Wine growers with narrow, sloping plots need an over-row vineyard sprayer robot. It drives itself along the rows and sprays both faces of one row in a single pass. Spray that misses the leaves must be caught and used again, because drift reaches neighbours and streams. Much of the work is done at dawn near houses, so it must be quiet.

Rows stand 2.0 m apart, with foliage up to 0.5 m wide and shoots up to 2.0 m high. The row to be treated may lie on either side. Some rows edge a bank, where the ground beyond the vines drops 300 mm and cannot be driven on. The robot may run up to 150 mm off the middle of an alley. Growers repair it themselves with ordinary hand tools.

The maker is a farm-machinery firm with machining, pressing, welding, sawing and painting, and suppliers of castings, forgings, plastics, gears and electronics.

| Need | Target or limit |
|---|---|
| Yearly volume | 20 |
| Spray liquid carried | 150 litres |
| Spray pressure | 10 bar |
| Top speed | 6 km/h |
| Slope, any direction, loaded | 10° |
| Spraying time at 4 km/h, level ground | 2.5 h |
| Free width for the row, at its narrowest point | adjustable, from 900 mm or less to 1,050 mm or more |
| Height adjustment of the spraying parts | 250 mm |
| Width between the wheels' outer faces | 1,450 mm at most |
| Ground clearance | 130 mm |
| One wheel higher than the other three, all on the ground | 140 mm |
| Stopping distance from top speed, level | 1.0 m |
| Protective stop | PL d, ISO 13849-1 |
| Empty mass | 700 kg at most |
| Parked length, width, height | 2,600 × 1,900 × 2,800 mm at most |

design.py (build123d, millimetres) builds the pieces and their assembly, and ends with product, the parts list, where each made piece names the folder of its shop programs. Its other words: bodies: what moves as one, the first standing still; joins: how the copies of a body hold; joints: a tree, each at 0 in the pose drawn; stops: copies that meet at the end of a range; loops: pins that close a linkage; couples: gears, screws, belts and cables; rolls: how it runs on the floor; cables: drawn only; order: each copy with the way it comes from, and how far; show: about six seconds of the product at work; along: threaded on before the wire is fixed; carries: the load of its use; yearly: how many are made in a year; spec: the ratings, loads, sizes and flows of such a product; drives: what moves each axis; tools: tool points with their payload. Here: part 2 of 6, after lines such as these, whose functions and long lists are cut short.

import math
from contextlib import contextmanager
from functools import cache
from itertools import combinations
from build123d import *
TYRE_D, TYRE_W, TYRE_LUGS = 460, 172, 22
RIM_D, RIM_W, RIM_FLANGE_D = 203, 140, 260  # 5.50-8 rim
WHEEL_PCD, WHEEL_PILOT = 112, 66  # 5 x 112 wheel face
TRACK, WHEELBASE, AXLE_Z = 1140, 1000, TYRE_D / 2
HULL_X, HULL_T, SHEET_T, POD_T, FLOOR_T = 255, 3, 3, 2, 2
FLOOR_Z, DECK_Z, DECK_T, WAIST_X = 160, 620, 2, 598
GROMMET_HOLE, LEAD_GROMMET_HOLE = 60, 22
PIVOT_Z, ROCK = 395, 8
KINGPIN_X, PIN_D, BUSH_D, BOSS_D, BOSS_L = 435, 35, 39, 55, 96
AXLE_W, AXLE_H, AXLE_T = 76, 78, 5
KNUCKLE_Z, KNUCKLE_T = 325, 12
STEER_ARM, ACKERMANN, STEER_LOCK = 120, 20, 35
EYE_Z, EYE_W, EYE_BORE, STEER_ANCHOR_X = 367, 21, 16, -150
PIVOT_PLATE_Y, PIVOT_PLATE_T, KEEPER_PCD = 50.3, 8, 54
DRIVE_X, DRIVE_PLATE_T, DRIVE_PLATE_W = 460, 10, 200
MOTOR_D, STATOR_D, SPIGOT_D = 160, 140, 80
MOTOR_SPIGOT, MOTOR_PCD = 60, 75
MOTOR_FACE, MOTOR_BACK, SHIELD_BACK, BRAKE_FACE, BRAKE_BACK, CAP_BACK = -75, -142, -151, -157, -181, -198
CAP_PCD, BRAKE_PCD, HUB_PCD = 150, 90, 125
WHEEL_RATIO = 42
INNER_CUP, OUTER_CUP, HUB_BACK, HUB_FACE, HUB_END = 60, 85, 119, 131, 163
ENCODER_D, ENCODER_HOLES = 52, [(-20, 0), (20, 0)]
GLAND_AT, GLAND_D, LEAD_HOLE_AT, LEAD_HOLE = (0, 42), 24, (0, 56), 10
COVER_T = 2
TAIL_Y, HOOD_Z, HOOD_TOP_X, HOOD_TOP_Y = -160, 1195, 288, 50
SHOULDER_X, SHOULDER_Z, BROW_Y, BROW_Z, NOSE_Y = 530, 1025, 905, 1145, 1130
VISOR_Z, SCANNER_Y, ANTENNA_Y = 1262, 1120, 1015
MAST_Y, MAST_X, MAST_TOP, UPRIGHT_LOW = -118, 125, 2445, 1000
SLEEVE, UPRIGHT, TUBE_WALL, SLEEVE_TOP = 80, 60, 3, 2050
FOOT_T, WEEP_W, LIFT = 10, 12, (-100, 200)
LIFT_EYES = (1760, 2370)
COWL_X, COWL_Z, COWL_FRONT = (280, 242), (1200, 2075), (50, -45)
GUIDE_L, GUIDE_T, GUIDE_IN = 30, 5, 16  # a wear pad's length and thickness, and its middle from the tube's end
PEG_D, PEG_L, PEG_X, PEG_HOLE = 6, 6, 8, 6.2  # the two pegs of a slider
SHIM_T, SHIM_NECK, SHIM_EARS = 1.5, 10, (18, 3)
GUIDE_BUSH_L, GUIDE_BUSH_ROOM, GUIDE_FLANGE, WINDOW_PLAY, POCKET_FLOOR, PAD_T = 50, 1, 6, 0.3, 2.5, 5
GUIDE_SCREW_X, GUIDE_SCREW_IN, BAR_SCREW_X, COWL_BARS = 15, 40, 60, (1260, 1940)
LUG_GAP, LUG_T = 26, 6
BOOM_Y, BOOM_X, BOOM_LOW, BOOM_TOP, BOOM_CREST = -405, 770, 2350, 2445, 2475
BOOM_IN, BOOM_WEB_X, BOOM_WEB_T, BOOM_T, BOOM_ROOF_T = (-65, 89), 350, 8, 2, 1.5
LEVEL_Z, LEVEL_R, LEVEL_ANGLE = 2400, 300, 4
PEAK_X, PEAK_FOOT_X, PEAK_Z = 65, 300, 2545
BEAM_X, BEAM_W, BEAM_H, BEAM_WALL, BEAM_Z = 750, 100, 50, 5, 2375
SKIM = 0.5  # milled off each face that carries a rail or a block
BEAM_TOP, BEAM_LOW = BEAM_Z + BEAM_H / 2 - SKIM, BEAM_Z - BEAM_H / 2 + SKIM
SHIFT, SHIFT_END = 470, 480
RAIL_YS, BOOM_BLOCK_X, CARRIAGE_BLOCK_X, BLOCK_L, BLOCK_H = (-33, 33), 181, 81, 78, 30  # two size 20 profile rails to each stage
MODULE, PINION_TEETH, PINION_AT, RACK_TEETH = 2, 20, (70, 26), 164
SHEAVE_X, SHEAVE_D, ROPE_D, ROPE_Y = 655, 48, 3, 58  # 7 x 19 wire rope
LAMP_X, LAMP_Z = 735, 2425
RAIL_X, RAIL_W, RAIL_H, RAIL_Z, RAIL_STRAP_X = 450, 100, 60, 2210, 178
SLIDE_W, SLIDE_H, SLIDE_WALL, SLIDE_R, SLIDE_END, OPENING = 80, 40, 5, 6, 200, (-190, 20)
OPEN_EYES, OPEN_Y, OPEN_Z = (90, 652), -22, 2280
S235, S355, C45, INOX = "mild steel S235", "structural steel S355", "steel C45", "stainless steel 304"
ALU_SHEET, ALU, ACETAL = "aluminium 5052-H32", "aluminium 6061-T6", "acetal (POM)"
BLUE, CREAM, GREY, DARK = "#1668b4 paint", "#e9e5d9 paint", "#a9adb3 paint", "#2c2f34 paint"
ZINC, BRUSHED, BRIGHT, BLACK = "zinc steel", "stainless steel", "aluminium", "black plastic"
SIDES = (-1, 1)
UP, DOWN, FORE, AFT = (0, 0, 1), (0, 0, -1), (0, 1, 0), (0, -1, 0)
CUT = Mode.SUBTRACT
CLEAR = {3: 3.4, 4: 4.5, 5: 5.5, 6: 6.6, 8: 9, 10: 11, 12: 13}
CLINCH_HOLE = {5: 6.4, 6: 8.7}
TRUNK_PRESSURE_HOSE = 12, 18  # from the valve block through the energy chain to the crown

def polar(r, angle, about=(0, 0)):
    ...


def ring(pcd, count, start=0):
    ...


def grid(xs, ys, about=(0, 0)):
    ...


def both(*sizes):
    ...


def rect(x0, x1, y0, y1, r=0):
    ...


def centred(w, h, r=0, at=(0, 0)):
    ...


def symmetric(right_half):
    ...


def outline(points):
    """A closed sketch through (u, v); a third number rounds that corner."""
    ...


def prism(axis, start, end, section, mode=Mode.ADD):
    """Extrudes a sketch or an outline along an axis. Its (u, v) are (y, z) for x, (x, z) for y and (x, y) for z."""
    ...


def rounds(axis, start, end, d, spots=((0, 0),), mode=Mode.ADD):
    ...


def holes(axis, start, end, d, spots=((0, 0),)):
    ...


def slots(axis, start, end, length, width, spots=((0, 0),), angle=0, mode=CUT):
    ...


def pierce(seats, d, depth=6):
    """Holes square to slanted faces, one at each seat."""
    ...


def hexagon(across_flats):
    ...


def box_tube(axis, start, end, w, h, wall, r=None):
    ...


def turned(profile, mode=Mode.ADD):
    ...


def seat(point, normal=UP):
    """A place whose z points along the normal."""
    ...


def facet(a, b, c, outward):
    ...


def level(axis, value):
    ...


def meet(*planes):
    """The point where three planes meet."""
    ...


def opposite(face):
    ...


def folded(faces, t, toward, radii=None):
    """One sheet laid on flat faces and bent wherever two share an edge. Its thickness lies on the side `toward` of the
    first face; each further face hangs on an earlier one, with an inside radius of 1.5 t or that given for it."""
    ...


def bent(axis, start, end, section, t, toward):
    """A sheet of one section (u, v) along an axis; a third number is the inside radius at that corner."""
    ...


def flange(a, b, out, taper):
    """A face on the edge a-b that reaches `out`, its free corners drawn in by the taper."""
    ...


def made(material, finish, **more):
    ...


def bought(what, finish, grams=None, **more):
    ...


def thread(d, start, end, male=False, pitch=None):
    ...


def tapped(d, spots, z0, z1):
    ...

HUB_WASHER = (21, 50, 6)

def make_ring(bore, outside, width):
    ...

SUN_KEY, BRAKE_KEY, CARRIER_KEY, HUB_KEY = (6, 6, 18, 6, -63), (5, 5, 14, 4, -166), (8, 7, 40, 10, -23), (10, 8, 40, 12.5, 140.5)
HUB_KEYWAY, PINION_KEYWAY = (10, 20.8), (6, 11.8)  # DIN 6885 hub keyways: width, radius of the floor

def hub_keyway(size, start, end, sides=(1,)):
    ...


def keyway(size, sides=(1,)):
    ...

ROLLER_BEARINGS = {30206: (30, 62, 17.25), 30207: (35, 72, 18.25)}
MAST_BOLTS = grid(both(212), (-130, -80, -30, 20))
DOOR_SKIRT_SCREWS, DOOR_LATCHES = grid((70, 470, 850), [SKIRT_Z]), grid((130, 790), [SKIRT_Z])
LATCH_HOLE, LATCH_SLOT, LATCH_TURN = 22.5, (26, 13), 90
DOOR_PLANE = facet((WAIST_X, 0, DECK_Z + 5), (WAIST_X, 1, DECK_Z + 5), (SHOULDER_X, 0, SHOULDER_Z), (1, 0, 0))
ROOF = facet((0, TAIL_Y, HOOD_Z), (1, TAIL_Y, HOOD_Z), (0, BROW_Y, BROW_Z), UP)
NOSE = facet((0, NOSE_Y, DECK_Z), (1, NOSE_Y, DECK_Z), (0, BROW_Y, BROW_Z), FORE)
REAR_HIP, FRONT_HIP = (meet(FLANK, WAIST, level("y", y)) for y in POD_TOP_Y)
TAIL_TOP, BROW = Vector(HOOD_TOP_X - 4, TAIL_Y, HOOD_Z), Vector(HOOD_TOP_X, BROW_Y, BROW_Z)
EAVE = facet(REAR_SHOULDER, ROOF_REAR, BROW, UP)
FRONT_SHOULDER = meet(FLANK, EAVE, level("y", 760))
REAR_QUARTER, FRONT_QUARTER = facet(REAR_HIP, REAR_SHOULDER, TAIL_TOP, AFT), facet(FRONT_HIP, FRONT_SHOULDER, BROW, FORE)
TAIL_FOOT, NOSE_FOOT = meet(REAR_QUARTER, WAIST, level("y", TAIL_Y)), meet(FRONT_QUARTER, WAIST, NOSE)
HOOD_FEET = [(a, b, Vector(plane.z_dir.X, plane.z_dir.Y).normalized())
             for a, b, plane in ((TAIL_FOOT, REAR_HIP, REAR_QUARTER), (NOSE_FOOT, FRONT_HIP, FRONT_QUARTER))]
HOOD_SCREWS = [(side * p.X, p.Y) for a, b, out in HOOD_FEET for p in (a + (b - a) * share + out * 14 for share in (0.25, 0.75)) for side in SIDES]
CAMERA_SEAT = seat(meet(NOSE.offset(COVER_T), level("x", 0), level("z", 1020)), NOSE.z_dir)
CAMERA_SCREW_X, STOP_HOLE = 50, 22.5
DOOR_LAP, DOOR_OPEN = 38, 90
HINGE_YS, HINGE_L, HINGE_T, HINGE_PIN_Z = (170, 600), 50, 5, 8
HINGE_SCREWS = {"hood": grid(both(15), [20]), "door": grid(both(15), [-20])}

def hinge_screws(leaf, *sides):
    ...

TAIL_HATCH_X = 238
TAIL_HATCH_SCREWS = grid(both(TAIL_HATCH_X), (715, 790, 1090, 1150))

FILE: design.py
@made(ALU_SHEET, CREAM)
def make_tail_hatch():
    with BuildPart() as part:
        prism("y", -COVER_T, 0, rect(-255, 255, 695, 1170, 15))
        holes("y", -COVER_T, 0, CLEAR[5], TAIL_HATCH_SCREWS)
        slots("y", -COVER_T, 0, 225, 16, grid(both(TAIL_HATCH_X), [940]), 90)
    return part.part


@made(ALU_SHEET, CREAM)
def make_hood_nose():
    with BuildPart() as part:
        a, b, out = HOOD_FEET[1]
        wing = [[NOSE_FOOT, FRONT_HIP, FRONT_SHOULDER, BROW], flange(a, b, out * 25, 30)]
        folded([[NOSE_FOOT, BROW, *opposite([BROW, NOSE_FOOT])], *wing, *map(opposite, wing)], COVER_T, FORE)
        holes("z", DECK_Z, DECK_Z + COVER_T, CLEAR[6], HOOD_SCREWS)
        pierce([CAMERA_SEAT * Pos(x, 0) for x in both(CAMERA_SCREW_X)], CLEAR[5])
        pierce([CAMERA_SEAT, SENSOR_LEAD_SEAT], LEAD_GROMMET_HOLE)
        with BuildSketch(*[Plane(meet(NOSE, level("x", 0), level("z", z)), (1, 0, 0), NOSE.z_dir) for z in range(760, 880, 24)]):
            SlotOverall(360, 10)  # cooling air
        extrude(amount=COVER_T, mode=CUT)
    return part.part


def hood_door(side):
    lid = EAVE.offset(COVER_T)
    low = [meet(DOOR_PLANE, level("x", WAIST_X), plane) for plane in (REAR_QUARTER, FRONT_QUARTER)]
    high = [meet(DOOR_PLANE, lid, plane) for plane in (FRONT_QUARTER, REAR_QUARTER)]
    uphill = (high[1] - high[0]).cross(lid.z_dir).normalized()
    faces = [low + high, flange(*high, uphill * DOOR_LAP, 30), flange(*low, (0, 0, -35), 25)]
    with BuildPart() as part:
        folded(faces if side > 0 else map(opposite, faces), COVER_T, (side, 0, 0))
        pierce(hinge_screws("door", side), CLINCH_HOLE[5])
        skirt = "x", side * WAIST_X, side * (WAIST_X + COVER_T)
        holes(*skirt, 13, DOOR_SKIRT_SCREWS)  # round the heads of the side panel's screws
        holes(*skirt, LATCH_HOLE, DOOR_LATCHES)
    return part.part


@made(ALU_SHEET, BLUE)
def make_left_door():
    return hood_door(-1)


@made(ALU_SHEET, BLUE)
def make_right_door():
    return hood_door(1)


HINGE = f"torque hinge {HINGE_L} x 60, 3.5 Nm, with a stop at {DOOR_OPEN} degrees"
LATCH = "press-in quarter-turn latch with wing, T-cam and spring detent, grip 7"


@bought(HINGE, BLACK, 45, material="zinc")
def make_hinge_base():
    with BuildPart() as part:
        length, pin = ("x", *both(HINGE_L / 2)), [(0, HINGE_PIN_Z)]
        prism(*length, rect(1, 30, -COVER_T, HINGE_T))
        rounds(*length, 14, pin)
        prism(*length, rect(HINGE_T - HINGE_PIN_Z, 4, HINGE_PIN_Z, 21))
        prism("x", -10.1, 10.1, rect(-8, 8, -COVER_T, 21), CUT)
        rounds(*length, 6, pin)
        holes("z", -COVER_T, HINGE_T, CLEAR[5], HINGE_SCREWS["hood"])
    return part.part


@bought(HINGE, BLACK, 35, material="zinc")
def make_hinge_leaf():
    with BuildPart() as part:
        knuckle, pin = ("x", -10, 10), [(0, HINGE_PIN_Z)]
        prism("x", *both(HINGE_L / 2), rect(-30, -8, 0, HINGE_T))
        prism(*knuckle, rect(-8, 0, 2, HINGE_T))
        rounds(*knuckle, 14, pin)
        holes(*knuckle, 6.06, pin)
        holes("z", 0, HINGE_T, CLEAR[5], HINGE_SCREWS["door"])
    return part.part


@bought(LATCH, "chrome", 14, material="stainless steel 303")
def make_latch_housing():
    with BuildPart() as part:
        knurl = LATCH_HOLE + 0.06
        turned([(8.1, -COVER_T), (knurl, -COVER_T, 0.3), (knurl, 0), (28, 0), (28, 6, 2), (8.1, 6)])
    return part.part


@bought(LATCH, "chrome", 22, material="stainless steel 303")
def make_latch_wing():
    with BuildPart() as part:
        grip = COVER_T + POD_T + SHEET_T
        turned([(0, -grip), (8, -grip), (8, -COVER_T - 1), (11, -COVER_T - 1), (11, -COVER_T - 0.1), (8, -COVER_T - 0.1), (8, 6), (16, 6), (16, 9), (0, 9)])
        slots("z", -grip - 3, -grip, 22, 8, angle=90, mode=Mode.ADD)
        prism("x", -2, 2, symmetric([(8, 9), (16, 14, 3), (16, 23, 4)]))
    return part.part


VISOR_T, VISOR_FOOT_Y, VISOR_KNEE_Y, VISOR_RIB_X, ROOF_RIB_Y = 4, (715, 815), 955, 45, 760
VISOR_SCREWS = [seat(meet(ROOF.offset(COVER_T + VISOR_T), level("x", x), level("y", y)), ROOF.z_dir) for x, y in grid(both(35), (735, 785))]
SENSOR_LEAD_SEAT = seat(meet(NOSE, level("x", 0), level("z", 1110)), NOSE.z_dir)


@made(ALU_SHEET, CREAM)
def make_visor():
    with BuildPart() as part:
        foot = [meet(ROOF.offset(COVER_T), level("x", 0), level("y", y)) for y in VISOR_FOOT_Y]
        bent("x", -55, 55, [*[(p.Y, p.Z) for p in foot], (VISOR_KNEE_Y, VISOR_Z), (1180, VISOR_Z)], VISOR_T, UP)
        fillet(part.edges().filter_by(Axis.Z).group_by(Axis.Y)[-1], 30)
        pierce(VISOR_SCREWS, CLEAR[5])
        holes("z", VISOR_Z, VISOR_Z + VISOR_T, CLEAR[5], grid(both(25), (SCANNER_Y, ANTENNA_Y)))
        holes("z", VISOR_Z, VISOR_Z + VISOR_T, 12, [(0, ANTENNA_Y)])
    return part.part


@made(ALU_SHEET, CREAM)
def make_visor_rib():  # stands on the hood's brow
    with BuildPart() as part:
        heel, toe = (meet(ROOF.offset(COVER_T), level("x", 0), level("y", y)) for y in (VISOR_FOOT_Y[1], BROW_Y - 5))
        tip = SCANNER_Y - 58
        prism("x", -SHEET_T / 2, SHEET_T / 2, [(heel.Y, heel.Z, 2), (toe.Y, toe.Z), (VISOR_KNEE_Y + 15, VISOR_Z - 40, 40), (tip, VISOR_Z - 12), (tip, VISOR_Z),
                                               (VISOR_KNEE_Y, VISOR_Z, 2 * VISOR_T)])
    return part.part


@made(ALU_SHEET, CREAM)
def make_roof_rib():  # under the visor's screws
    with BuildPart() as part:
        prism("y", -SHEET_T / 2, SHEET_T / 2, symmetric([(HOOD_TOP_X - 8, 0), (HOOD_TOP_X - 8, -12), (100, -30)]))
    return part.part


COWL_KNOBS = [(side * x, z) for x, z in ((256, 1230), (234, 1730)) for side in SIDES]
COWL_SCREWS = grid(both(BAR_SCREW_X), COWL_BARS)


@made(ALU_SHEET, GREY)
def make_cowl_back():
    with BuildPart() as part:
        prism("y", 0, COVER_T, symmetric([(COWL_X[0] - 8, COWL_Z[0], 5), (COWL_X[1] - 4, COWL_Z[1], 5), (150, COWL_Z[1] + 20, 20)]))
        holes("y", 0, COVER_T, CLEAR[6], COWL_KNOBS)
        holes("y", 0, COVER_T, CLEAR[5], COWL_SCREWS)
    return part.part


@made(ALU_SHEET, DARK)
def make_cowl():
    with BuildPart() as part:
        back = TAIL_Y + 2 * COVER_T
        front = [Vector(x, y, z) for x, y, z in zip(COWL_X, COWL_FRONT, COWL_Z)]
        rear = [Vector(x, back, z) for x, z in zip(COWL_X, COWL_Z)]
        wing = [front + rear[::-1], flange(*rear, (-42, 0, 0), 5)]
        folded([front + opposite(front[::-1]), *wing, *map(opposite, wing)], COVER_T, FORE)
        holes("y", back - COVER_T, back, CLINCH_HOLE[6], COWL_KNOBS)
    return part.part


@bought("grommet strip for 2 mm sheet, 240 long", "black rubber", 12, material="rubber EPDM")
def make_grommet_strip():  # on the cowl's edge, past which the lines rise and fall with the mast
    with BuildPart() as part:
        prism("x", -120, 120, rect(-1.2, COVER_T + 1.2, -10, 1.5, 1))
        prism("x", -120, 120, rect(0, COVER_T, -10, 0), CUT)
    return part.part


# ================================================================ wheels
WHEEL_MID = TRACK / 2 - DRIVE_X
WHEEL = "wheel, lugged tyre 18x7-8 on steel rim 5.50-8, 5 x 112"


@bought(WHEEL, "black rubber", 7500, material="rubber NR")
def make_tyre():
    with BuildPart() as part:
        r, w, bead = TYRE_D / 2, TYRE_W / 2, RIM_W / 2
        half = [(RIM_D / 2, bead - 16), (RIM_D / 2, bead), (RIM_FLANGE_D / 2 + 1, bead), (r - 78, w + 1, 30), (r - 4, w - 2, 24)]
        inside = [(r - 30, -w + 18, 25), (r - 30, w - 18, 25)]
        section = [*half, (r + 1, 0, 400), *[(p[0], -p[1], *p[2:]) for p in reversed(half)], *inside]
        revolve((Plane.XZ * outline(section)).faces(), Axis.Z)
        grooves = []
        for side in SIDES:
            chevron = outline([(y, side * z) for y, z in ((-24, -8), (-10, -8), (14, 34), (18, 95), (-8, 95), (-6, 40))])
            groove = extrude(Plane.YZ.offset(r - 17) * chevron, 25, dir=(1, 0, 0), mode=Mode.PRIVATE)
            grooves += [groove.rotate(Axis.Z, 360 / TYRE_LUGS * (k + (side > 0) / 2)) for k in range(TYRE_LUGS)]
        add(grooves, mode=CUT)
    return part.part


@bought(WHEEL, "#8fa9d6 paint", 3200, material=S235)
def make_rim():
    with BuildPart() as part:
        bead, disc = RIM_W / 2, HUB_FACE - WHEEL_MID
        turned([(RIM_D, -bead), (RIM_FLANGE_D, -bead), (RIM_FLANGE_D, -bead - 12, 2), (RIM_FLANGE_D - 10, -bead - 12), (RIM_FLANGE_D - 20, -bead - 4),
                (RIM_D - 8, -bead - 4, 3), (RIM_D - 8, disc + 12), (160, disc), (WHEEL_PILOT + 0.2, disc), (WHEEL_PILOT + 0.2, disc + 6), (156, disc + 6),
                (RIM_D - 8, disc + 19), (RIM_D - 8, bead + 4, 3), (RIM_FLANGE_D - 20, bead + 4), (RIM_FLANGE_D - 10, bead + 16),
                (RIM_FLANGE_D, bead + 16, 2), (RIM_FLANGE_D, bead), (RIM_D, bead)])
        holes("z", disc, disc + 6, CLEAR[12], ring(WHEEL_PCD, 5))
    return part.part


# ================================================================ wheel drive, the same at all four corners
STATOR_Z, ROTOR_Z, MOTOR_WALL = (-134, -96), (-130, -100), -87
REAR_BEARING_Z, BEARING_FLOAT = -151, 2
JOURNAL = {15: 15.01, 20: 20.01, 30: 30.02, 35: 35.02}  # ground: k6 for the ball bearings, m6 for the tapered rollers
SEAT = {35: 35.02, 42: 41.99, 62: 61.97, 72: 71.97}  # G6 for the 6202, which floats on a wave washer; M7 and N7 for the others
STATOR_SEAT = STATOR_D + 0.04  # the stator is bonded in
MOTOR_HOUSING = [(STATOR_SEAT, MOTOR_BACK, 1), (MOTOR_D, MOTOR_BACK, 0.5), (MOTOR_D, MOTOR_FACE, 2), (MOTOR_SPIGOT - 0.04, MOTOR_FACE), (MOTOR_SPIGOT - 0.04, MOTOR_FACE + 3, 0.5),
                 (36, MOTOR_FACE + 3), (36, MOTOR_FACE), (SEAT[42], MOTOR_FACE), (SEAT[42], MOTOR_WALL, 0.5), (STATOR_D - 6, MOTOR_WALL),
                 (STATOR_D - 6, STATOR_Z[1]), (STATOR_SEAT, STATOR_Z[1])]
CAP_BORE, CAP_D, CAP_T = 128, 136, 5
O_RINGS = {136: (STATOR_D, MOTOR_BACK + 3.1), 124: (CAP_BORE, SHIELD_BACK - 3.1)}


def o_ring_groove(bore, z):
    return [(bore - 0.08, z - 1.4), (bore - 3.2, z - 1.4), (bore - 3.2, z + 1.4), (bore - 0.08, z + 1.4)]

END_SHIELD = [(27, BRAKE_FACE), (CAP_BORE - 0.08, BRAKE_FACE, 0.5), *o_ring_groove(*O_RINGS[124]), (CAP_BORE - 0.08, SHIELD_BACK), (MOTOR_D, SHIELD_BACK, 0.5),
              (MOTOR_D, MOTOR_BACK, 0.5), (STATOR_D - 0.08, MOTOR_BACK), *o_ring_groove(*O_RINGS[136]), (STATOR_D - 0.08, MOTOR_BACK + 6, 0.5),
              (SEAT[35], MOTOR_BACK + 6, 0.8), (SEAT[35], REAR_BEARING_Z - BEARING_FLOAT), (27, REAR_BEARING_Z - BEARING_FLOAT)]
MOTOR_CAP = [(0, CAP_BACK), (CAP_D, CAP_BACK, 3), (CAP_D, SHIELD_BACK - 7), (MOTOR_D, SHIELD_BACK - 7, 0.5), (MOTOR_D, SHIELD_BACK, 0.5),
             (CAP_BORE, SHIELD_BACK, 1), (CAP_BORE, CAP_BACK + CAP_T), (0, CAP_BACK + CAP_T)]
ROTOR_SHAFT = [(0, BRAKE_BACK + 1), (13.96, BRAKE_BACK + 1, 0.8), (13.96, REAR_BEARING_Z - 2), (JOURNAL[15], REAR_BEARING_Z - 1), (JOURNAL[15], REAR_BEARING_Z + 11),
               (20, REAR_BEARING_Z + 11), (20, ROTOR_Z[0] - 1), (39.94, ROTOR_Z[0] - 1, 0.8), (39.94, ROTOR_Z[1]), (46, ROTOR_Z[1], 0.5), (46, STATOR_Z[1], 0.5),
               (25, STATOR_Z[1]), (25, MOTOR_WALL), (JOURNAL[20], MOTOR_WALL), (JOURNAL[20], MOTOR_FACE + 0.5), (18.96, MOTOR_FACE + 1.5), (18.96, -52, 0.8), (0, -52)]
HUB_FLANGE = DRIVE_PLATE_T + 12
HUB_HOUSING = [(SEAT[62], -4, 1), (SPIGOT_D - 0.04, -4, 0.8), (SPIGOT_D - 0.04, DRIVE_PLATE_T), (148, DRIVE_PLATE_T, 0.5), (148, HUB_FLANGE, 1), (102, HUB_FLANGE), (92, HUB_FLANGE + 10),
               (92, HUB_BACK - 4, 1), (SEAT[72], HUB_BACK - 4, 1), (SEAT[72], OUTER_CUP), (63, OUTER_CUP), (63, OUTER_CUP - 4), (54, OUTER_CUP - 10), (54, INNER_CUP), (SEAT[62], INNER_CUP)]
LOCKNUT_Z, COLLAR_Z = INNER_CUP - ROLLER_BEARINGS[30206][2], OUTER_CUP + ROLLER_BEARINGS[30207][2]
SHAFT_END = HUB_END + 32
SHAFT_THREADS = [(30, 1.5, 28, 40.5), (20, 1.5, SHAFT_END, HUB_END + 2)]
WHEEL_SHAFT = [(0, -45), (27.96, -45, 1), (27.96, 27), (30, 28), (30, 40.5), (27.6, 40.5), (27.6, 43.5), (JOURNAL[30], 43.5), (JOURNAL[30], INNER_CUP + 2),
               (29.5, INNER_CUP + 2), (29.5, INNER_CUP + 5), (34, INNER_CUP + 5), (34, OUTER_CUP - 1), (JOURNAL[35], OUTER_CUP), (JOURNAL[35], COLLAR_Z),
               (45, COLLAR_Z, 0.5), (45, HUB_BACK, 1), (34.96, HUB_BACK), (34.96, HUB_END - 1, 1),
               (17.6, HUB_END - 1), (17.6, HUB_END + 2), (20, HUB_END + 2), (20, SHAFT_END, 1.2), (0, SHAFT_END)]
WHEEL_HUB = [(35, HUB_BACK, 1), (144, HUB_BACK, 1), (144, HUB_FACE, 1), (WHEEL_PILOT, HUB_FACE), (WHEEL_PILOT, HUB_END, 1.5), (35, HUB_END, 0.5)]
CAP_SCREWS, MOTOR_SCREWS, BRAKE_SCREWS = ring(CAP_PCD, 6), ring(MOTOR_PCD, 4, 45), ring(BRAKE_PCD, 3, 30)


@made(ALU, "black anodised aluminium")
def make_motor_housing():
    with BuildPart() as part:
        turned(MOTOR_HOUSING)
        holes("z", MOTOR_WALL, MOTOR_FACE, CLEAR[6], MOTOR_SCREWS)
        holes("z", MOTOR_BACK, MOTOR_BACK + 13, 5, CAP_SCREWS)
    return part.part


@made(ALU, "black anodised aluminium")
def make_end_shield():
    with BuildPart() as part:
        turned(END_SHIELD)
        holes("z", SHIELD_BACK, MOTOR_BACK, CLEAR[5], CAP_SCREWS)
        holes("z", BRAKE_FACE, BRAKE_FACE + 11, 4, BRAKE_SCREWS)
        holes("z", BRAKE_FACE, MOTOR_BACK + 6, LEAD_HOLE, [LEAD_HOLE_AT])
    return part.part


@made(ALU, "black anodised aluminium")
def make_motor_cap():
    with BuildPart() as part:
        turned(MOTOR_CAP)
        holes("z", SHIELD_BACK - 7, SHIELD_BACK, CLEAR[5], CAP_SCREWS)
        holes("z", CAP_BACK, CAP_BACK + CAP_T, 20, [GLAND_AT])
    return part.part


MAGNET_POCKET, MAGNET_FLOOR = 6.1, BRAKE_BACK + 2.5


@made("stainless steel 303", BRUSHED)
def make_rotor_shaft():  # not magnetic, so that it doesn't short the encoder's magnet
    with BuildPart() as part:
        turned(ROTOR_SHAFT)
        keyway(SUN_KEY)
        keyway(BRAKE_KEY)
        holes("z", BRAKE_BACK, MAGNET_FLOOR, MAGNET_POCKET)
    return part.part


@made(ALU, "anodised aluminium")
def make_hub_housing():
    with BuildPart() as part:
        turned(HUB_HOUSING)
        holes("z", DRIVE_PLATE_T, HUB_FLANGE, CLEAR[8], ring(HUB_PCD, 6))
    return part.part


@made("alloy steel 42CrMo4", ZINC, threads=[thread(d, (0, 0, a), (0, 0, b), True, pitch) for d, pitch, a, b in SHAFT_THREADS])
def make_wheel_shaft():
    with BuildPart() as part:
        turned(WHEEL_SHAFT)
        keyway(CARRIER_KEY, SIDES)
        keyway(HUB_KEY, SIDES)
    return part.part


@made(C45, ZINC)
def make_wheel_hub():
    with BuildPart() as part:
        turned(WHEEL_HUB)
        hub_keyway(HUB_KEYWAY, HUB_BACK, HUB_END, SIDES)
        holes("z", HUB_BACK, HUB_FACE, 12, ring(WHEEL_PCD, 5))
    return part.part


FRAMELESS = "frameless brushless motor 140 x 38, 48 V 1500 W, 4.8 Nm at 3000 rpm, 12 Nm peak"
REDUCER = f"two-stage planetary reducer {WHEEL_RATIO}:1, 250 Nm, 400 Nm peak, input bore 19 with one keyway, hardened output bore 28 with two"
# 8 x 42 / 0.23 = 1460 N at each tyre: the rear pair alone holds the full machine up to its tipping slope, where that takes 2700 N.
BRAKE = "flat spring-applied brake 8 Nm with steel friction plate, coil 24 V 25 W"
FRICTION_FACE = BRAKE_FACE - 1.5


@bought(FRAMELESS, "copper", 1900)
def make_motor_stator():
    with BuildPart() as part:
        rounds("z", *STATOR_Z, STATOR_D)
        holes("z", *STATOR_Z, 90)
        with BuildSketch(Plane.XY.offset(STATOR_Z[0])), PolarLocations(53, 12, 15):
            Rectangle(20, 3)
        extrude(amount=STATOR_Z[1] - STATOR_Z[0], mode=CUT)
    return part.part


@bought(FRAMELESS, "steel", 900)
def make_motor_rotor():
    with BuildPart() as part:
        rounds("z", *ROTOR_Z, 88.6)
        holes("z", *ROTOR_Z, 40)
        holes("z", *ROTOR_Z, 11, ring(62, 8))
    return part.part


@bought(REDUCER, "dark grey paint", 3200, material="ductile iron",
        threads=tapped(8, ring(HUB_PCD, 6), 0, -18) + tapped(6, MOTOR_SCREWS, MOTOR_FACE, MOTOR_FACE + 12))
def make_reducer_case():
    with BuildPart() as part:
        turned([(32.1, MOTOR_FACE + 3.2), (MOTOR_SPIGOT, MOTOR_FACE + 3.2), (MOTOR_SPIGOT, MOTOR_FACE, 0.5), (150, MOTOR_FACE, 2), (150, 0, 2), (SPIGOT_D, 0, 0.5), (SPIGOT_D, -4.5),
                (50.1, -4.5), (50.1, -12), (108, -12), (108, -22), (124, -22), (124, -61), (32.1, -61)])
        holes("z", -18, 0, 8, ring(HUB_PCD, 6))
        holes("z", MOTOR_FACE, MOTOR_FACE + 12, 6, MOTOR_SCREWS)
    return part.part


@bought(REDUCER, "steel", 100)
def make_reducer_sun():
    with BuildPart() as part:
        turned([(19, -71.5, 0.5), (32, -71.5), (32, -60.95), (40, -60.95), (40, -49.05), (0, -49.05), (0, -51.5), (19, -51.5)])
        hub_keyway((6, 12.3), -72, -52)
    return part.part


@bought(REDUCER, "steel", 1700)
def make_reducer_carrier():
    with BuildPart() as part:
        turned([(0, -49), (40, -49), (40, -30), (104, -30), (104, -12.1), (50, -12.1), (50, -5), (28, -5, 0.5), (28, -46), (0, -46)])
        rounds("z", -60.5, -30, 14, ring(82, 3))
        for z in (-46, -60):
            rounds("z", z, z + 12, 41, ring(82, 3))
        hub_keyway((8, 17.3), -46, -5, SIDES)
    return part.part


ENCODER_Z = BRAKE_BACK - 3


@bought(BRAKE, ZINC, 850, threads=tapped(3, ENCODER_HOLES, ENCODER_Z, ENCODER_Z + 8))
def make_brake_body():
    with BuildPart() as part:
        turned([(24, BRAKE_BACK), (100, BRAKE_BACK, 1), (100, BRAKE_FACE), (40, BRAKE_FACE), (40, FRICTION_FACE), (78, FRICTION_FACE),
                (78, FRICTION_FACE - 6), (27, FRICTION_FACE - 6), (27, -176), (24, -176)])
        holes("z", BRAKE_BACK, BRAKE_FACE, CLEAR[4], BRAKE_SCREWS)
        holes("z", BRAKE_BACK, BRAKE_BACK + 2, 7.5, BRAKE_SCREWS)
        rounds("z", ENCODER_Z, BRAKE_BACK, 6, ENCODER_HOLES)
        holes("z", ENCODER_Z, ENCODER_Z + 8, 3, ENCODER_HOLES)
    return part.part


@bought(BRAKE, "dark grey plastic", 80)
def make_brake_disc():
    with BuildPart() as part:
        turned([(14, -175), (26, -175), (26, FRICTION_FACE - 5.8), (76, FRICTION_FACE - 5.8), (76, FRICTION_FACE - 0.2), (14, FRICTION_FACE - 0.2, 0.5)])
        hub_keyway((5, 9.3), -175, BRAKE_FACE)
    return part.part


@made("FR4", "green plastic")
def make_encoder_board():
    with BuildPart() as part:
        rounds("z", 0, 1.6, ENCODER_D)
        holes("z", 0, 1.6, 3.2, ENCODER_HOLES)
    return part.part


@bought("cassette shaft seal 45 x 72 x 8", "black rubber", 40, material="rubber NBR")
def make_hub_seal():
    with BuildPart() as part:
        turned([(45, 2), (49, 0), (51, 5), (66, 5), (66, 0), (72, 0, 0.5), (72, 8), (45, 8)])
    return part.part


@bought("self-locking slotted nut KM6, M30 x 1.5", "steel", 45, threads=[thread(30, (0, 0, 0), (0, 0, -7), pitch=1.5)])
def make_bearing_nut():
    with BuildPart() as part:
        turned([(30, -7), (45, -7, 2), (45, 0), (30, 0)])
        with BuildSketch(), PolarLocations(22.5, 4):
            Rectangle(4, 5)
        extrude(amount=-7, mode=CUT)
    return part.part


@bought("hardened washer DIN 6340, 21 x 50 x 6", ZINC, material=C45)
def make_hub_washer():
    return make_ring(*HUB_WASHER)


@bought("wave spring washer 28 x 34.5 x 0.4 for bearing 6202, 3 high when free, 80 N at 2", "blackened steel", material="spring steel", flexible=True)
def make_wave_washer():
    with BuildPart() as part:
        wave = [(x, 0.1 if k % 2 else -BEARING_FLOAT + 0.3) for k, x in enumerate(range(-18, 19, 9))]
        prism("y", -18, 18, wave + [(x, z - 0.4) for x, z in reversed(wave)])
        rounds("z", -3, 1, 34.5, mode=Mode.INTERSECT)
        holes("z", -3, 1, 28)
    return part.part


# ================================================================ front axle and steering
BUSH_FLANGE = 2
PIN_GRIP = BOSS_L + 2 * BUSH_FLANGE
KINGPIN_COLLAR = PIVOT_Z - PIN_GRIP / 2 - KNUCKLE_Z
KINGPIN_TOP = KINGPIN_COLLAR + PIN_GRIP + 0.3
TIE_EYE, PUSH_EYE = polar(STEER_ARM, -90 - ACKERMANN), (0, STEER_ARM)
STUD_SEAT = EYE_Z - EYE_W / 2 - 0.1 - KNUCKLE_Z
STUD_TOP = STUD_SEAT + EYE_W + 0.2
STUD_THREAD = (12, 1.75, STUD_TOP + 20, STUD_TOP + 3)
AXLE_BOSS = [(BUSH_D, -BOSS_L / 2, 1), (BOSS_D, -BOSS_L / 2, 1), (BOSS_D, BOSS_L / 2, 1), (BUSH_D, BOSS_L / 2, 1)]
KINGPIN = [(0, 1), (PIN_D, 1, 1), (PIN_D, KNUCKLE_T), (48, KNUCKLE_T, 0.5), (48, KINGPIN_COLLAR, 0.5), (PIN_D - 0.06, KINGPIN_COLLAR), (PIN_D - 0.06, KINGPIN_TOP, 1), (0, KINGPIN_TOP)]
PIVOT_PIN_L = 2 * (PIVOT_PLATE_Y + PIVOT_PLATE_T) + 3
PIVOT_PIN = [(0, -PIVOT_PIN_L), (PIN_D - 0.06, -PIVOT_PIN_L, 1.5), (PIN_D - 0.06, 0), (72, 0, 0.5), (72, 8, 1), (0, 8)]
STEERING_STUD = [(0, 1), (EYE_BORE, 1, 0.8), (EYE_BORE, KNUCKLE_T), (26, KNUCKLE_T, 0.5), (26, STUD_SEAT, 2), (EYE_BORE - 0.05, STUD_SEAT), (EYE_BORE - 0.05, STUD_TOP, 0.4),
                 (9.4, STUD_TOP), (9.4, STUD_TOP + 3), (12, STUD_TOP + 3), (12, STUD_TOP + 20, 1.3), (0, STUD_TOP + 20)]
TIE_HALF, TIE_ROD_D, TIE_ROD_BORE, ROD_END_NECK = KINGPIN_X + TIE_EYE[0], 24, 14, 36


@made(S355, BLUE)
def make_axle_boss():
    with BuildPart() as part:
        turned(AXLE_BOSS)
    return part.part


@made(S355, BLUE)
def make_axle_flange():
    with BuildPart() as part:
        slots("z", 0, AXLE_T, 2 * KINGPIN_X + AXLE_W, AXLE_W, mode=Mode.ADD)
        holes("z", 0, AXLE_T, BOSS_D + 0.3, [(x, 0) for x in both(KINGPIN_X)])
    return part.part


@made(S355, BLUE)
def make_axle_web():
    with BuildPart() as part:
        prism("y", -AXLE_T / 2, AXLE_T / 2, centred(2 * KINGPIN_X, AXLE_H - 2 * AXLE_T))
        holes("y", -AXLE_T / 2, AXLE_T / 2, BOSS_D + 0.3)
        holes("y", -AXLE_T / 2, AXLE_T / 2, 6, [(x, -22) for x in both(330)])
    return part.part


@made(S355, BLUE)
def make_steering_bracket():
    with BuildPart() as part:
        prism("z", -10, 0, symmetric([(55, -25, 5), (24, STEER_ARM + 25, 20)]))
        holes("z", -10, 0, 26.3, [PUSH_EYE])
    return part.part


@made(S355, BLUE)
def make_knuckle_top():
    with BuildPart() as part:
        outer, w = DRIVE_X + DRIVE_PLATE_T - KINGPIN_X, DRIVE_PLATE_W / 2
        plate = "z", -KNUCKLE_T / 2, KNUCKLE_T / 2
        prism(*plate, [(outer, -w), (outer, w), (22, 144, 18), (-22, 144, 18), (-75, w, 10), (-75, -w, 10), (-62, -137, 18), (-20, -137, 18)])
        holes(*plate, PIN_D + 0.3)
        holes(*plate, EYE_BORE + 0.3, [TIE_EYE, PUSH_EYE])
    return part.part


@made(S355, BLUE)
def make_knuckle_gusset():
    with BuildPart() as part:
        prism("y", -3, 3, [(0, 0), (-85, 0), (-85, -8), (-8, -125), (0, -125)])
    return part.part


@made(S355, BLUE)
def make_kingpin():
    with BuildPart() as part:
        turned(KINGPIN)
        holes("z", KINGPIN_TOP - 20, KINGPIN_TOP, 10)
    return part.part


@made(S355, BLUE, threads=[thread(12, (0, 0, STUD_THREAD[2]), (0, 0, STUD_THREAD[3]), True)])
def make_steering_stud():
    with BuildPart() as part:
        turned(STEERING_STUD)
    return part.part


@made(C45, ZINC)
def make_pivot_pin():
    with BuildPart() as part:
        turned(PIVOT_PIN)
        holes("z", 0, 8, CLEAR[6], ring(KEEPER_PCD, 4, 45))
    return part.part


@made(INOX, BRUSHED)
def make_kingpin_washer():
    return make_ring(CLEAR[10], 47, 5)


@made(INOX, BRUSHED)
def make_tie_rod():
    with BuildPart() as part:
        end = TIE_HALF - ROD_END_NECK
        rounds("z", -end, end, TIE_ROD_D)
        holes("z", -end, end, TIE_ROD_BORE)
        for side in SIDES:
            holes("z", side * end, side * (end - 34), 16)
    return part.part


@bought("sealed rod end M16, bore 16, with jam nut", ZINC, 230, threads=[thread(16, (0, 0, 0), (0, 0, -28), True)])
def make_rod_end():
    with BuildPart() as part:
        rounds("z", -28, 20, 16)
        prism("z", 0, 8, hexagon(24))
        rounds("y", -7.5, 7.5, 42, [(0, ROD_END_NECK)])
        rounds("y", -EYE_W / 2, EYE_W / 2, 22, [(0, ROD_END_NECK)])
        holes("y", -EYE_W, EYE_W, EYE_BORE, [(0, ROD_END_NECK)])
    return part.part


@bought("flanged bronze bush 35 x 39 x 26, self-lubricating", "bronze", 55, material="phosphor bronze")
def make_axle_bush():
    with BuildPart() as part:
        turned([(PIN_D, -24), (BUSH_D + 0.05, -24, 0.6), (BUSH_D + 0.05, 0), (47, 0), (47, BUSH_FLANGE), (PIN_D, BUSH_FLANGE, 1)])
    return part.part


@bought("absolute magnetic angle sensor 12 V 0.3 W, CAN, in a sealing cap with clip", BLACK, 70)
def make_steering_sensor():
    with BuildPart() as part:
        turned([(BOSS_D, -6, 0.5), (BOSS_D + 6, -6), (BOSS_D + 6, 26, 4), (0, 26), (0, 18), (BOSS_D - 3, 18), (BOSS_D - 3, 0), (BOSS_D, 0)])
        rounds("x", -42, -29, 12, [(0, 14)])
    return part.part


def outer_lock():
    """The outer wheel's angle when the inner one stands at full lock."""
    eye = polar(STEER_ARM, -90 - ACKERMANN - STEER_LOCK, (2 * KINGPIN_X, 0))
    far = math.hypot(*eye)
    spread = math.acos((STEER_ARM ** 2 + far ** 2 - (2 * TIE_HALF) ** 2) / (2 * STEER_ARM * far))
    return ACKERMANN - 90 - math.degrees(math.atan2(eye[1], eye[0]) - spread)


STEER_LENGTH = KINGPIN_X - STEER_ANCHOR_X
STEER_STROKE = [round(math.dist(polar(STEER_ARM, 90 + a, (KINGPIN_X, 0)), (STEER_ANCHOR_X, STEER_ARM)) - STEER_LENGTH) for a in (outer_lock(), -STEER_LOCK)]


# ================================================================ screw actuators: z from the rear eye to the rod's eye, eyes along y
ACTUATOR_PLUG, EYE_PLAY = 200, 0.2
ACTUATOR_EYE = (12.1, LUG_GAP - 2 * EYE_PLAY)


def actuator_case(length, stroke, tube, rod, eye, motor_at, housing):
    bore, eye_w = eye
    nose = length + stroke[0] - 32
    with BuildPart() as part:
        prism("y", -eye_w / 2, eye_w / 2, symmetric([(bore + 3, -bore - 3, bore), (bore + 3, 40)]))
        holes("y", -eye_w, eye_w, bore)
        prism("z", 40, 78, housing)
        rounds("z", 78, nose, tube)
        rounds("z", 78, ACTUATOR_PLUG - 12, tube + 4, [motor_at])
        rounds("z", ACTUATOR_PLUG - 12, ACTUATOR_PLUG, 14, [motor_at])
        holes("z", nose - 15, nose, rod + 0.1)
        holes("z", nose - 15 - (stroke[1] - stroke[0]) - 50, nose - 15, tube - 8)
    return part.part


def actuator_rod(length, stroke, tube, rod, eye):
    bore, eye_w = eye
    head = length + stroke[0] - 47 - stroke[1]
    with BuildPart() as part:
        rounds("z", head - 50, head, tube - 8.1)
        rounds("z", head, length - bore / 2 - 5, rod)
        rounds("y", -eye_w / 2, eye_w / 2, 2 * bore + 6, [(0, length)])
        holes("y", -eye_w, eye_w, bore, [(0, length)])
    return part.part


STEERING_UNIT = "linear actuator 24 V 330 W, 4 kN, 42 mm/s, ball screw with spring-applied holding brake, feedback and limit switches, IP66"
LIFT_UNIT = "linear actuator 24 V 150 W, 3 kN, stroke 300, 15 mm/s, self-locking screw, feedback and limit switches, IP66"
OPENING_UNIT = "linear actuator 24 V 100 W, 1 kN, stroke 210, 20 mm/s, self-locking screw, feedback and limit switches, IP66"
STEERING_SIZES = STEER_LENGTH, STEER_STROKE, 50, 20
LIFT_SIZES = LIFT_EYES[1] - LIFT_EYES[0], LIFT, 46, 25
OPENING_SIZES = OPEN_EYES[1] - OPEN_EYES[0], OPENING, 38, 20


@bought(STEERING_UNIT, DARK, 3900)
def make_steering_actuator():
    return actuator_case(*STEERING_SIZES, (EYE_BORE, EYE_W), (0, 56), rect(-30, 30, -30, 86, 25))


@bought(STEERING_UNIT, "chrome", 900)
def make_steering_rod():
    return actuator_rod(*STEERING_SIZES, (EYE_BORE, EYE_W))


@bought(LIFT_UNIT, DARK, 3200)
def make_lift_actuator():
    return actuator_case(*LIFT_SIZES, ACTUATOR_EYE, (52, 0), rect(-27, 79, -27, 27, 22))


@bought(LIFT_UNIT, "chrome", 1100)
def make_lift_rod():
    return actuator_rod(*LIFT_SIZES, ACTUATOR_EYE)


@bought(OPENING_UNIT, "#1c2733 paint", 1500)
def make_opening_actuator():
    with BuildPart() as part:
        add(actuator_case(*OPENING_SIZES, ACTUATOR_EYE, (0, -2 * OPEN_Y), rect(-23, 23, -23, 23 - 2 * OPEN_Y, 18)))
        trunnion = "y", *[y - OPEN_Y for y in both(RAIL_W / 2 - EYE_PLAY)]
        rounds(*trunnion, 22)
        holes(*trunnion, 12.1)
    return part.part


@bought(OPENING_UNIT, "chrome", 500)
def make_opening_rod():
    return actuator_rod(*OPENING_SIZES, ACTUATOR_EYE)


# ================================================================ mast
FOOT_TOP = DECK_Z + FOOT_T
HEAD_PLATE_Y = BOOM_Y + BOOM_IN[1] + BOOM_T - MAST_Y
HEAD_PLATE_T, BOOM_LUG_T, LUG_REACH, TIE_H, WHIP_X, WHIP_ACCESS = 15, 12, 30, 40, 65, 18
LEVEL_BOLTS = [(x, LEVEL_Z) for x in (-LEVEL_R, 0, LEVEL_R)]


@made(S235, GREY)
def make_mast_foot():
    with BuildPart() as part:
        prism("z", 0, FOOT_T, symmetric([(240, -40, 8), (240, 163, 8), (95, 163, 8), (70, 55, 20)]))
        holes("z", 0, FOOT_T, CLEAR[12], [(x, y - MAST_Y) for x, y in MAST_BOLTS])
        holes("z", 0, FOOT_T, 40, [(x, 0) for x in both(MAST_X)])
        for x in both(MAST_X):  # each sleeve drains and airs aft, at the level of the deck
            prism("z", 0, FOOT_T, rect(x - WEEP_W / 2, x + WEEP_W / 2, -SLEEVE, 0), CUT)
    return part.part


@made(S235, GREY)
def make_mast_sleeve():
    with BuildPart() as part:
        box_tube("z", FOOT_TOP, SLEEVE_TOP, SLEEVE, SLEEVE, TUBE_WALL)
        holes("y", 0, SLEEVE, CLEAR[5], [(x, SLEEVE_TOP - GUIDE_SCREW_IN) for x in both(GUIDE_SCREW_X)])
    return part.part


@made(S235, GREY)
def make_mast_gusset():
    with BuildPart() as part:
        prism("x", -3, 3, [(0, 0), (115, 0), (115, 12), (12, 220), (0, 220)])
    return part.part


@made(S235, GREY)
def make_sleeve_tie():
    with BuildPart() as part:
        box_tube("x", SLEEVE / 2 - MAST_X, MAST_X - SLEEVE / 2, UPRIGHT, TIE_H, TUBE_WALL)
        holes("z", -TIE_H, 0, 6)
    return part.part


def lug(reach):
    with BuildPart() as part:
        prism("y", -LUG_T / 2, LUG_T / 2, symmetric([(20, -reach), (20, 18, 16)]))
        holes("y", -LUG_T / 2, LUG_T / 2, 12.3)
    return part.part


@made(S235, GREY)
def make_sleeve_lug():
    return lug(LUG_REACH)


@made(S235, ZINC)
def make_head_lug():
    return lug(MAST_TOP - TIE_H - LIFT_EYES[1])


@made(S235, ZINC)
def make_mast_upright():
    with BuildPart() as part:
        half = UPRIGHT / 2
        box_tube("z", UPRIGHT_LOW, MAST_TOP, UPRIGHT, UPRIGHT, TUBE_WALL)
        prism("x", -half, half, [(-half, MAST_TOP - UPRIGHT), (half, MAST_TOP), (-half, MAST_TOP)], CUT)
        holes("y", 0, UPRIGHT, CLEAR[5], [(0, HEAD_CLEAT_Z)])
        peg_holes("Mast", Pos(0, 0, UPRIGHT_LOW))
    return part.part


@made(S235, ZINC)
def make_mast_arm():
    with BuildPart() as part:
        half = UPRIGHT / 2
        box_tube("y", HEAD_PLATE_Y + HEAD_PLATE_T, half, UPRIGHT, UPRIGHT, TUBE_WALL)
        prism("x", -half, half, [(-half, -half), (half, -half), (half, half)], CUT)
    return part.part


@made(S235, ZINC)
def make_head_tie():
    with BuildPart() as part:
        box_tube("x", UPRIGHT / 2 - MAST_X, MAST_X - UPRIGHT / 2, UPRIGHT, TIE_H, TUBE_WALL)
        holes("z", -TIE_H, 0, WHIP_ACCESS, grid(both(WHIP_X), [0]))
        holes("z", 0, TIE_H, CLEAR[6], grid(both(WHIP_X), [0]))
    return part.part


def level_holes(t):
    """The boom's centre bolt, and the two curved slots in which it is levelled."""
    with BuildSketch() as sketch:
        for middle in (0, 180):
            SlotArc(Edge.make_three_point_arc(*[polar(LEVEL_R, middle + k * LEVEL_ANGLE, (0, LEVEL_Z)) for k in (-1, 0, 1)]), CLEAR[12])
    prism("y", 0, t, sketch.sketch, CUT)
    holes("y", 0, t, CLEAR[12], [(0, LEVEL_Z)])


@made(S235, ZINC)
def make_head_plate():
    with BuildPart() as part:
        prism("y", 0, HEAD_PLATE_T, symmetric([(322, BOOM_LOW + 15, 10), (322, 2442, 10), (170, MAST_TOP + 6, 20)]) + [(x, BOOM_LOW, 20) for x in both(230)])
        level_holes(HEAD_PLATE_T)
    return part.part


def pad(xs):
    """Welded to a thin tube, it gives M5 screws their length of thread."""
    with BuildPart() as part:
        prism("z", 0, PAD_T, centred(2 * xs[-1] + 20, 20, 3))
        holes("z", 0, PAD_T, 5, grid(xs, [0]))
    return part.part


@made(S235, GREY)
def make_sleeve_pad():
    return pad(both(GUIDE_SCREW_X))


@made(S235, ZINC)
def make_upright_pad():
    return pad([0])


@made(INOX, BRUSHED)
def make_rail_pad():
    return pad(both(GUIDE_SCREW_X))


# What runs up the mast: diameter, x in the head cleat, and place in the hanging loop, with the thin leads innermost
MAST_LINES = {"antenna": (5, -98, -35), "shift": (8, -88, -26), "radio stop": (5, -78, -17), "return": (16, -62, -5),
              "pressure": (TRUNK_PRESSURE_HOSE[1], -38, 14), "fan plus": (7, 31, 28), "fan minus": (7, 41, 37), "control": (12, 56, 48)}
LINES_Y, HEAD_CLEAT_Z, LOOP_CLEAT_Z, BAR_T = -58, 2250, 1530, 10
HEAD_CLEAT_T, LOOP_CLEAT_T = LINES_Y - MAST_Y - UPRIGHT / 2 - PAD_T, LINES_Y - MAST_Y - SLEEVE / 2


def cleat_half(t, screw_x, notches):
    """Its notches grip on a turn of rubber tape, and are drawn at the size of the bare line"""
    with BuildPart() as part:
        prism("z", -t, 0, centred(2 * screw_x + 20, 24, 4))
        for d, x in notches:
            holes("y", -12, 12, d, [(x, 0)])
        holes("z", -t, 0, CLEAR[5], grid(both(screw_x), [0]))
    return part.part


@made("PA12", BLACK)
def make_head_cleat():
    return cleat_half(HEAD_CLEAT_T, MAST_X, [(d, x) for d, x, _ in MAST_LINES.values()])


@made("PA12", BLACK)
def make_loop_cleat():
    return cleat_half(LOOP_CLEAT_T, BAR_SCREW_X, [(d, -lane) for d, _, lane in MAST_LINES.values()])


@made(S235, GREY)
def make_sleeve_bar():  # takes the screws of the loop cleat or of the cowl's back
    with BuildPart() as part:
        prism("z", -BAR_T, 0, centred(2 * MAST_X - SLEEVE, 20))
        holes("z", -BAR_T, 0, 5, grid(both(BAR_SCREW_X), [0]))
    return part.part


# The tubes of the lift and of the opening run as sold (steel to EN 10219, aluminium to EN 755-8), on acetal wear pads on all four
# sides: sliders on the inner tube's end, and liners in the outer tube's mouth. Each pad lies on a shim of its own, which is made up
# at assembly, and again after wear, to 0.2 to 0.5 of play at the tightest place of the stroke. Both pairs of the mast are welded
# on one jig. Grooves pass the seam inside the outer tube; under a liner's shim it is dressed flush.
GUIDE_GAP, SEAM_GROOVE_D, SEAM_GROOVE = (SLEEVE - UPRIGHT) / 2 - TUBE_WALL, 10, 2
# The inner tube's width and height, the width of its pads, and their places across its width
GUIDES = {"Mast": (UPRIGHT, UPRIGHT, 48, [0]), "Crown": (SLIDE_W, SLIDE_H, 28, both(20))}
PEGS = grid(both(PEG_X), [0])


def guide_seats(guide, at):
    """The places of the pads round an inner tube that lies along z: z out of its wall, y along it."""
    w, h, _, xs = GUIDES[guide]
    walls = zip(range(0, 360, 90), (h, w) * 2, (xs, [0]) * 2)
    return [at * Rot(0, 0, turn) * Pos(x, -size / 2) * Rot(90, 0, 0) for turn, size, spots in walls for x in spots]


def peg_holes(guide, end):
    pierce([at * Pos(*peg) for at in guide_seats(guide, end * Pos(0, 0, GUIDE_IN)) for peg in PEGS], PEG_HOLE)


def pad_outline(guide, room=0):
    return centred(GUIDES[guide][2] + 2 * room, GUIDE_L + 2 * room, 2)


def shim_tab(room=0):
    """The neck and ears by which a shim hangs in the flange of the bush."""
    top = GUIDE_IN + GUIDE_FLANGE
    neck, ear, under = SHIM_NECK / 2 + room, SHIM_EARS[0] / 2 + room, top - SHIM_EARS[1] - room
    return symmetric([(neck, 0), (neck, under), (ear, under), (ear, top + room)])

def guide_bush(guide):
    """Keeps the liners and their shims in the outer tube's mouth. It stands clear of both tubes, pegged by the tips of two screws."""
    w, h, *_ = GUIDES[guide]
    outside, rim = GUIDE_GAP - GUIDE_BUSH_ROOM, GUIDE_GAP + TUBE_WALL
    window, pocket = outline(pad_outline(guide, WINDOW_PLAY)), outline(shim_tab(WINDOW_PLAY))
    with BuildPart() as part:
        prism("z", -GUIDE_BUSH_L, 0, centred(w + 2 * outside, h + 2 * outside, 5))
        chamfer(part.edges().group_by(Axis.Z)[0], 1)
        holes("z", -GUIDE_BUSH_L, 0, SEAM_GROOVE_D, [(0, SEAM_GROOVE - outside - (h + SEAM_GROOVE_D) / 2)])
        prism("z", 0, GUIDE_FLANGE, centred(w + 2 * rim, h + 2 * rim, 6))
        prism("z", -GUIDE_BUSH_L, GUIDE_FLANGE, centred(w + 2 * GUIDE_BUSH_ROOM, h + 2 * GUIDE_BUSH_ROOM, 5.5), CUT)
        for wall in map(Plane, guide_seats(guide, Pos(0, 0, -GUIDE_IN))):
            extrude(wall * window, rim, dir=wall.z_dir, mode=CUT)
            extrude(wall.offset(GUIDE_BUSH_ROOM + POCKET_FLOOR) * pocket, rim, dir=wall.z_dir, mode=CUT)
        holes("y", 0, h, CLEAR[5], [(x, -GUIDE_SCREW_IN) for x in both(GUIDE_SCREW_X)])
    return part.part


def guide_liner(guide):
    with BuildPart() as part:
        prism("z", 0, GUIDE_T, pad_outline(guide))
    return part.part


def guide_slider(guide):
    """Its pegs reach through the shim into the inner tube's wall, and the outer tube keeps them there."""
    with BuildPart() as part:
        prism("z", 0, GUIDE_T, pad_outline(guide))
        chamfer(part.edges().group_by(Axis.Z)[-1], 1)
        holes("y", *both(GUIDE_L / 2), SEAM_GROOVE_D, [(0, GUIDE_T - SEAM_GROOVE + SEAM_GROOVE_D / 2)])
        rounds("z", -PEG_L, 0, PEG_D, PEGS)
        chamfer(part.edges().group_by(Axis.Z)[0], 0.5)
    return part.part


def guide_shim(guide):
    """Up to 3 thick, of one or two leaves of 0.5 to 1.5 with this outline; drawn as the one leaf that nominal tubes take"""
    with BuildPart() as part:
        prism("z", 0, SHIM_T, pad_outline(guide))
        prism("z", 0, SHIM_T, shim_tab())
        holes("z", 0, SHIM_T, CLEAR[PEG_D], PEGS)
    return part.part


@made("PA12", BLACK)
def make_mast_bush():
    return guide_bush("Mast")


@made(ACETAL, BLACK)
def make_mast_liner():
    return guide_liner("Mast")


@made(ACETAL, BLACK)
def make_mast_slider():
    return guide_slider("Mast")


@made(INOX, BRUSHED)
def make_mast_shim():
    return guide_shim("Mast")


@made("PA12", BLACK)
def make_crown_bush():
    return guide_bush("Crown")


@made(ACETAL, BLACK)
def make_crown_liner():
    return guide_liner("Crown")


@made(ACETAL, BLACK)
def make_crown_slider():
    return guide_slider("Crown")


@made(INOX, BRUSHED)
def make_crown_shim():
    return guide_shim("Crown")


# ================================================================ boom, beam and carriage
BLOCK_PAD_T = 12
BOOM_UNDER = BEAM_TOP + BLOCK_H + BLOCK_PAD_T - SKIM
WEB_TOP = BOOM_UNDER + BOOM_WEB_T
BLOCK_HOLES, BOOM_BLOCK_HOLES = grid(both(20), both(26.5)), grid(both(18), both(16))  # HGW20 flange block, HGH20 square block
BOOM_BLOCKS, CARRIAGE_BLOCKS = grid(both(BOOM_BLOCK_X), RAIL_YS), grid(both(CARRIAGE_BLOCK_X), RAIL_YS)
GEARMOTOR_HOLES = grid(both(38), both(32))
PEAK_SCREWS, PEAK_LEAD_X, PEAK_LEAD_Z = [(x, 2461) for x in both(255)], -100, 2500
BOOM_ANCHOR_X, ANCHOR_L, ANCHOR_H, ANCHOR_SCREW_X, TERMINAL_L = -30, 80, 38, 10, 35
ANCHOR_ROPE_Z = BOOM_UNDER - BLOCK_PAD_T - BEAM_Z - SHEAVE_D / 2
RAIL_ENDS = {name: SHIFT_END + x + BLOCK_L // 2 for name, x in (("Top rail", BOOM_BLOCK_X), ("Bottom rail", CARRIAGE_BLOCK_X))}
RAIL_HOLE_PITCH, SHEAVE_BOLT, SHEAVE_ACCESS = 60, 12.2, 25
BUFFER_D, BUFFER_L, BUFFER_Z, STOP_H, STOP_SCREWS = 20, 15, 13, 25, [(31, 0), (43, 0)]  # from the end of the rail
RACK_PITCH, RACK_W, RACK_H = math.pi * MODULE, 16, 35  # it stands between the rails, and the pinion runs above the front one
RACK_Y = PINION_AT[1] - MODULE * PINION_TEETH / 2
RACK_X = PINION_AT[0] - SHIFT + 75 * RACK_PITCH
RACK_SCREWS = [(x, 8) for x in range(-480, 481, 120)]
ARCH_X = 2 * SHIFT


def rail_screws(name):
    gaps = (2 * RAIL_ENDS[name] - 40) // RAIL_HOLE_PITCH
    return [RAIL_HOLE_PITCH * (k - gaps / 2) for k in range(gaps + 1)]


def stop_screws(name):
    return both(*[RAIL_ENDS[name] + x for x, _ in STOP_SCREWS])


@made(S235, ZINC)
def make_boom_plate():
    with BuildPart() as part:
        plate = "y", 0, BOOM_T
        prism(*plate, symmetric([(300, BOOM_LOW), (BOOM_X - 15, 2362, 5), (BOOM_X, 2380, 5), (BOOM_X, BOOM_TOP, 3), (372, BOOM_TOP, 20), (305, BOOM_CREST, 10)]))
        level_holes(SHEET_T)
        holes(*plate, CLEAR[8], [(x, LAMP_Z) for x in both(LAMP_X)])
        holes(*plate, CLEAR[5], PEAK_SCREWS)
        holes(*plate, 14, [(x, 2398) for x in both(378)])
        holes(*plate, 8, [(0, 2368), *grid(both(750), [2378])])
    return part.part


@made(S235, ZINC)
def make_boom_web():
    with BuildPart() as part:
        plate = "z", 0, BOOM_WEB_T
        prism(*plate, rect(-BOOM_WEB_X, BOOM_WEB_X, *BOOM_IN))
        holes(*plate, 50, [PINION_AT])
        holes(*plate, 6, [(PINION_AT[0] + x, PINION_AT[1] + y) for x, y in GEARMOTOR_HOLES])
        holes(*plate, CLEAR[5], [(u + x, v + y) for u, v in BOOM_BLOCKS for x, y in BOOM_BLOCK_HOLES])
        slots(*plate, 26, 13, [(SHIFT + sum(stop_screws("Top rail")[::2]) / 2, RAIL_YS[0])])  # to the left stop's screws
    return part.part


@made(S235, ZINC)
def make_block_pad():  # all four are milled in one plane after welding
    with BuildPart() as part:
        plate = "z", SKIM - BLOCK_PAD_T, 0
        prism(*plate, centred(56, 44, 3))
        holes(*plate, CLEAR[5], BOOM_BLOCK_HOLES)
    return part.part


@made(S235, ZINC)
def make_anchor_pad():
    with BuildPart() as part:
        prism("z", -BLOCK_PAD_T, 0, centred(50, 24, 3))
        holes("z", -BLOCK_PAD_T, 0, 6, grid(both(ANCHOR_SCREW_X), [0]))
    return part.part


@made(S235, ZINC)
def make_boom_roof():
    with BuildPart() as part:
        prism("z", BOOM_TOP - BOOM_ROOF_T, BOOM_TOP, rect(*both((BOOM_X - BOOM_WEB_X) / 2), *BOOM_IN))
    return part.part


@made(S235, ZINC)
def make_boom_lug():  # takes a levelling bolt, and leads the tunnel's overhang into the web
    with BuildPart() as part:
        plate = "y", BOOM_IN[1] - BOOM_LUG_T, BOOM_IN[1]
        prism(*plate, symmetric([(22, BOOM_LOW + 3, 6), (48, BOOM_UNDER)]))
        holes(*plate, 12, [(0, LEVEL_Z)])
    return part.part


@made(S235, ZINC)
def make_pinion_guard():
    with BuildPart() as part:
        prism("x", -SHEET_T / 2, SHEET_T / 2, rect(RACK_Y + MODULE + 3, BEAM_W / 2, PINION_Z + 1, BOOM_UNDER))
    return part.part


def peak_top_screws():
    slopes = [facet((side * PEAK_X, 0, PEAK_Z), (side * PEAK_X, 1, PEAK_Z), (side * PEAK_FOOT_X, 0, BOOM_CREST + 2), UP) for side in SIDES]
    return [seat(meet(face.offset(COVER_T), level("x", x), level("y", -35)), face.z_dir) for face, x in zip((*slopes, level("z", PEAK_Z)), (*both(180), 0))]


@made(ALU_SHEET, "#2f6f9a paint")
def make_boom_peak():
    with BuildPart() as part:
        rear, front = BOOM_IN[0] + COVER_T, BOOM_IN[1] - COVER_T
        top = [Vector(x, y, PEAK_Z) for x, y in ((-PEAK_X, rear + 16), (PEAK_X, rear + 16), (PEAK_X, front), (-PEAK_X, front))]
        crest = [Vector(x, rear, BOOM_CREST + 2) for x in both(PEAK_FOOT_X)]
        slope = [top[1], top[2], (PEAK_FOOT_X, front, BOOM_CREST + 2), crest[1]]
        front_wall = [top[2], top[3], *[(x, front, z) for x, z in symmetric([(-PEAK_FOOT_X, BOOM_CREST + 2), (-PEAK_FOOT_X, WEB_TOP + 1)])]]
        slope[2:] = [Vector(p) + Vector(0, dy, 0) for p, dy in zip(slope[2:], (-0.5, 0.5))]
        folded([top, [top[0], top[1], crest[1], crest[0]], flange(*crest, (0, 0, WEB_TOP - BOOM_CREST - 1), 0), front_wall, slope, opposite(slope)], COVER_T, UP)
        holes("y", *BOOM_IN, CLINCH_HOLE[5], PEAK_SCREWS)
        pierce(peak_top_screws(), CLINCH_HOLE[5])
        holes("y", 0, BOOM_IN[1], LEAD_GROMMET_HOLE, [(PEAK_LEAD_X, PEAK_LEAD_Z)])
    return part.part
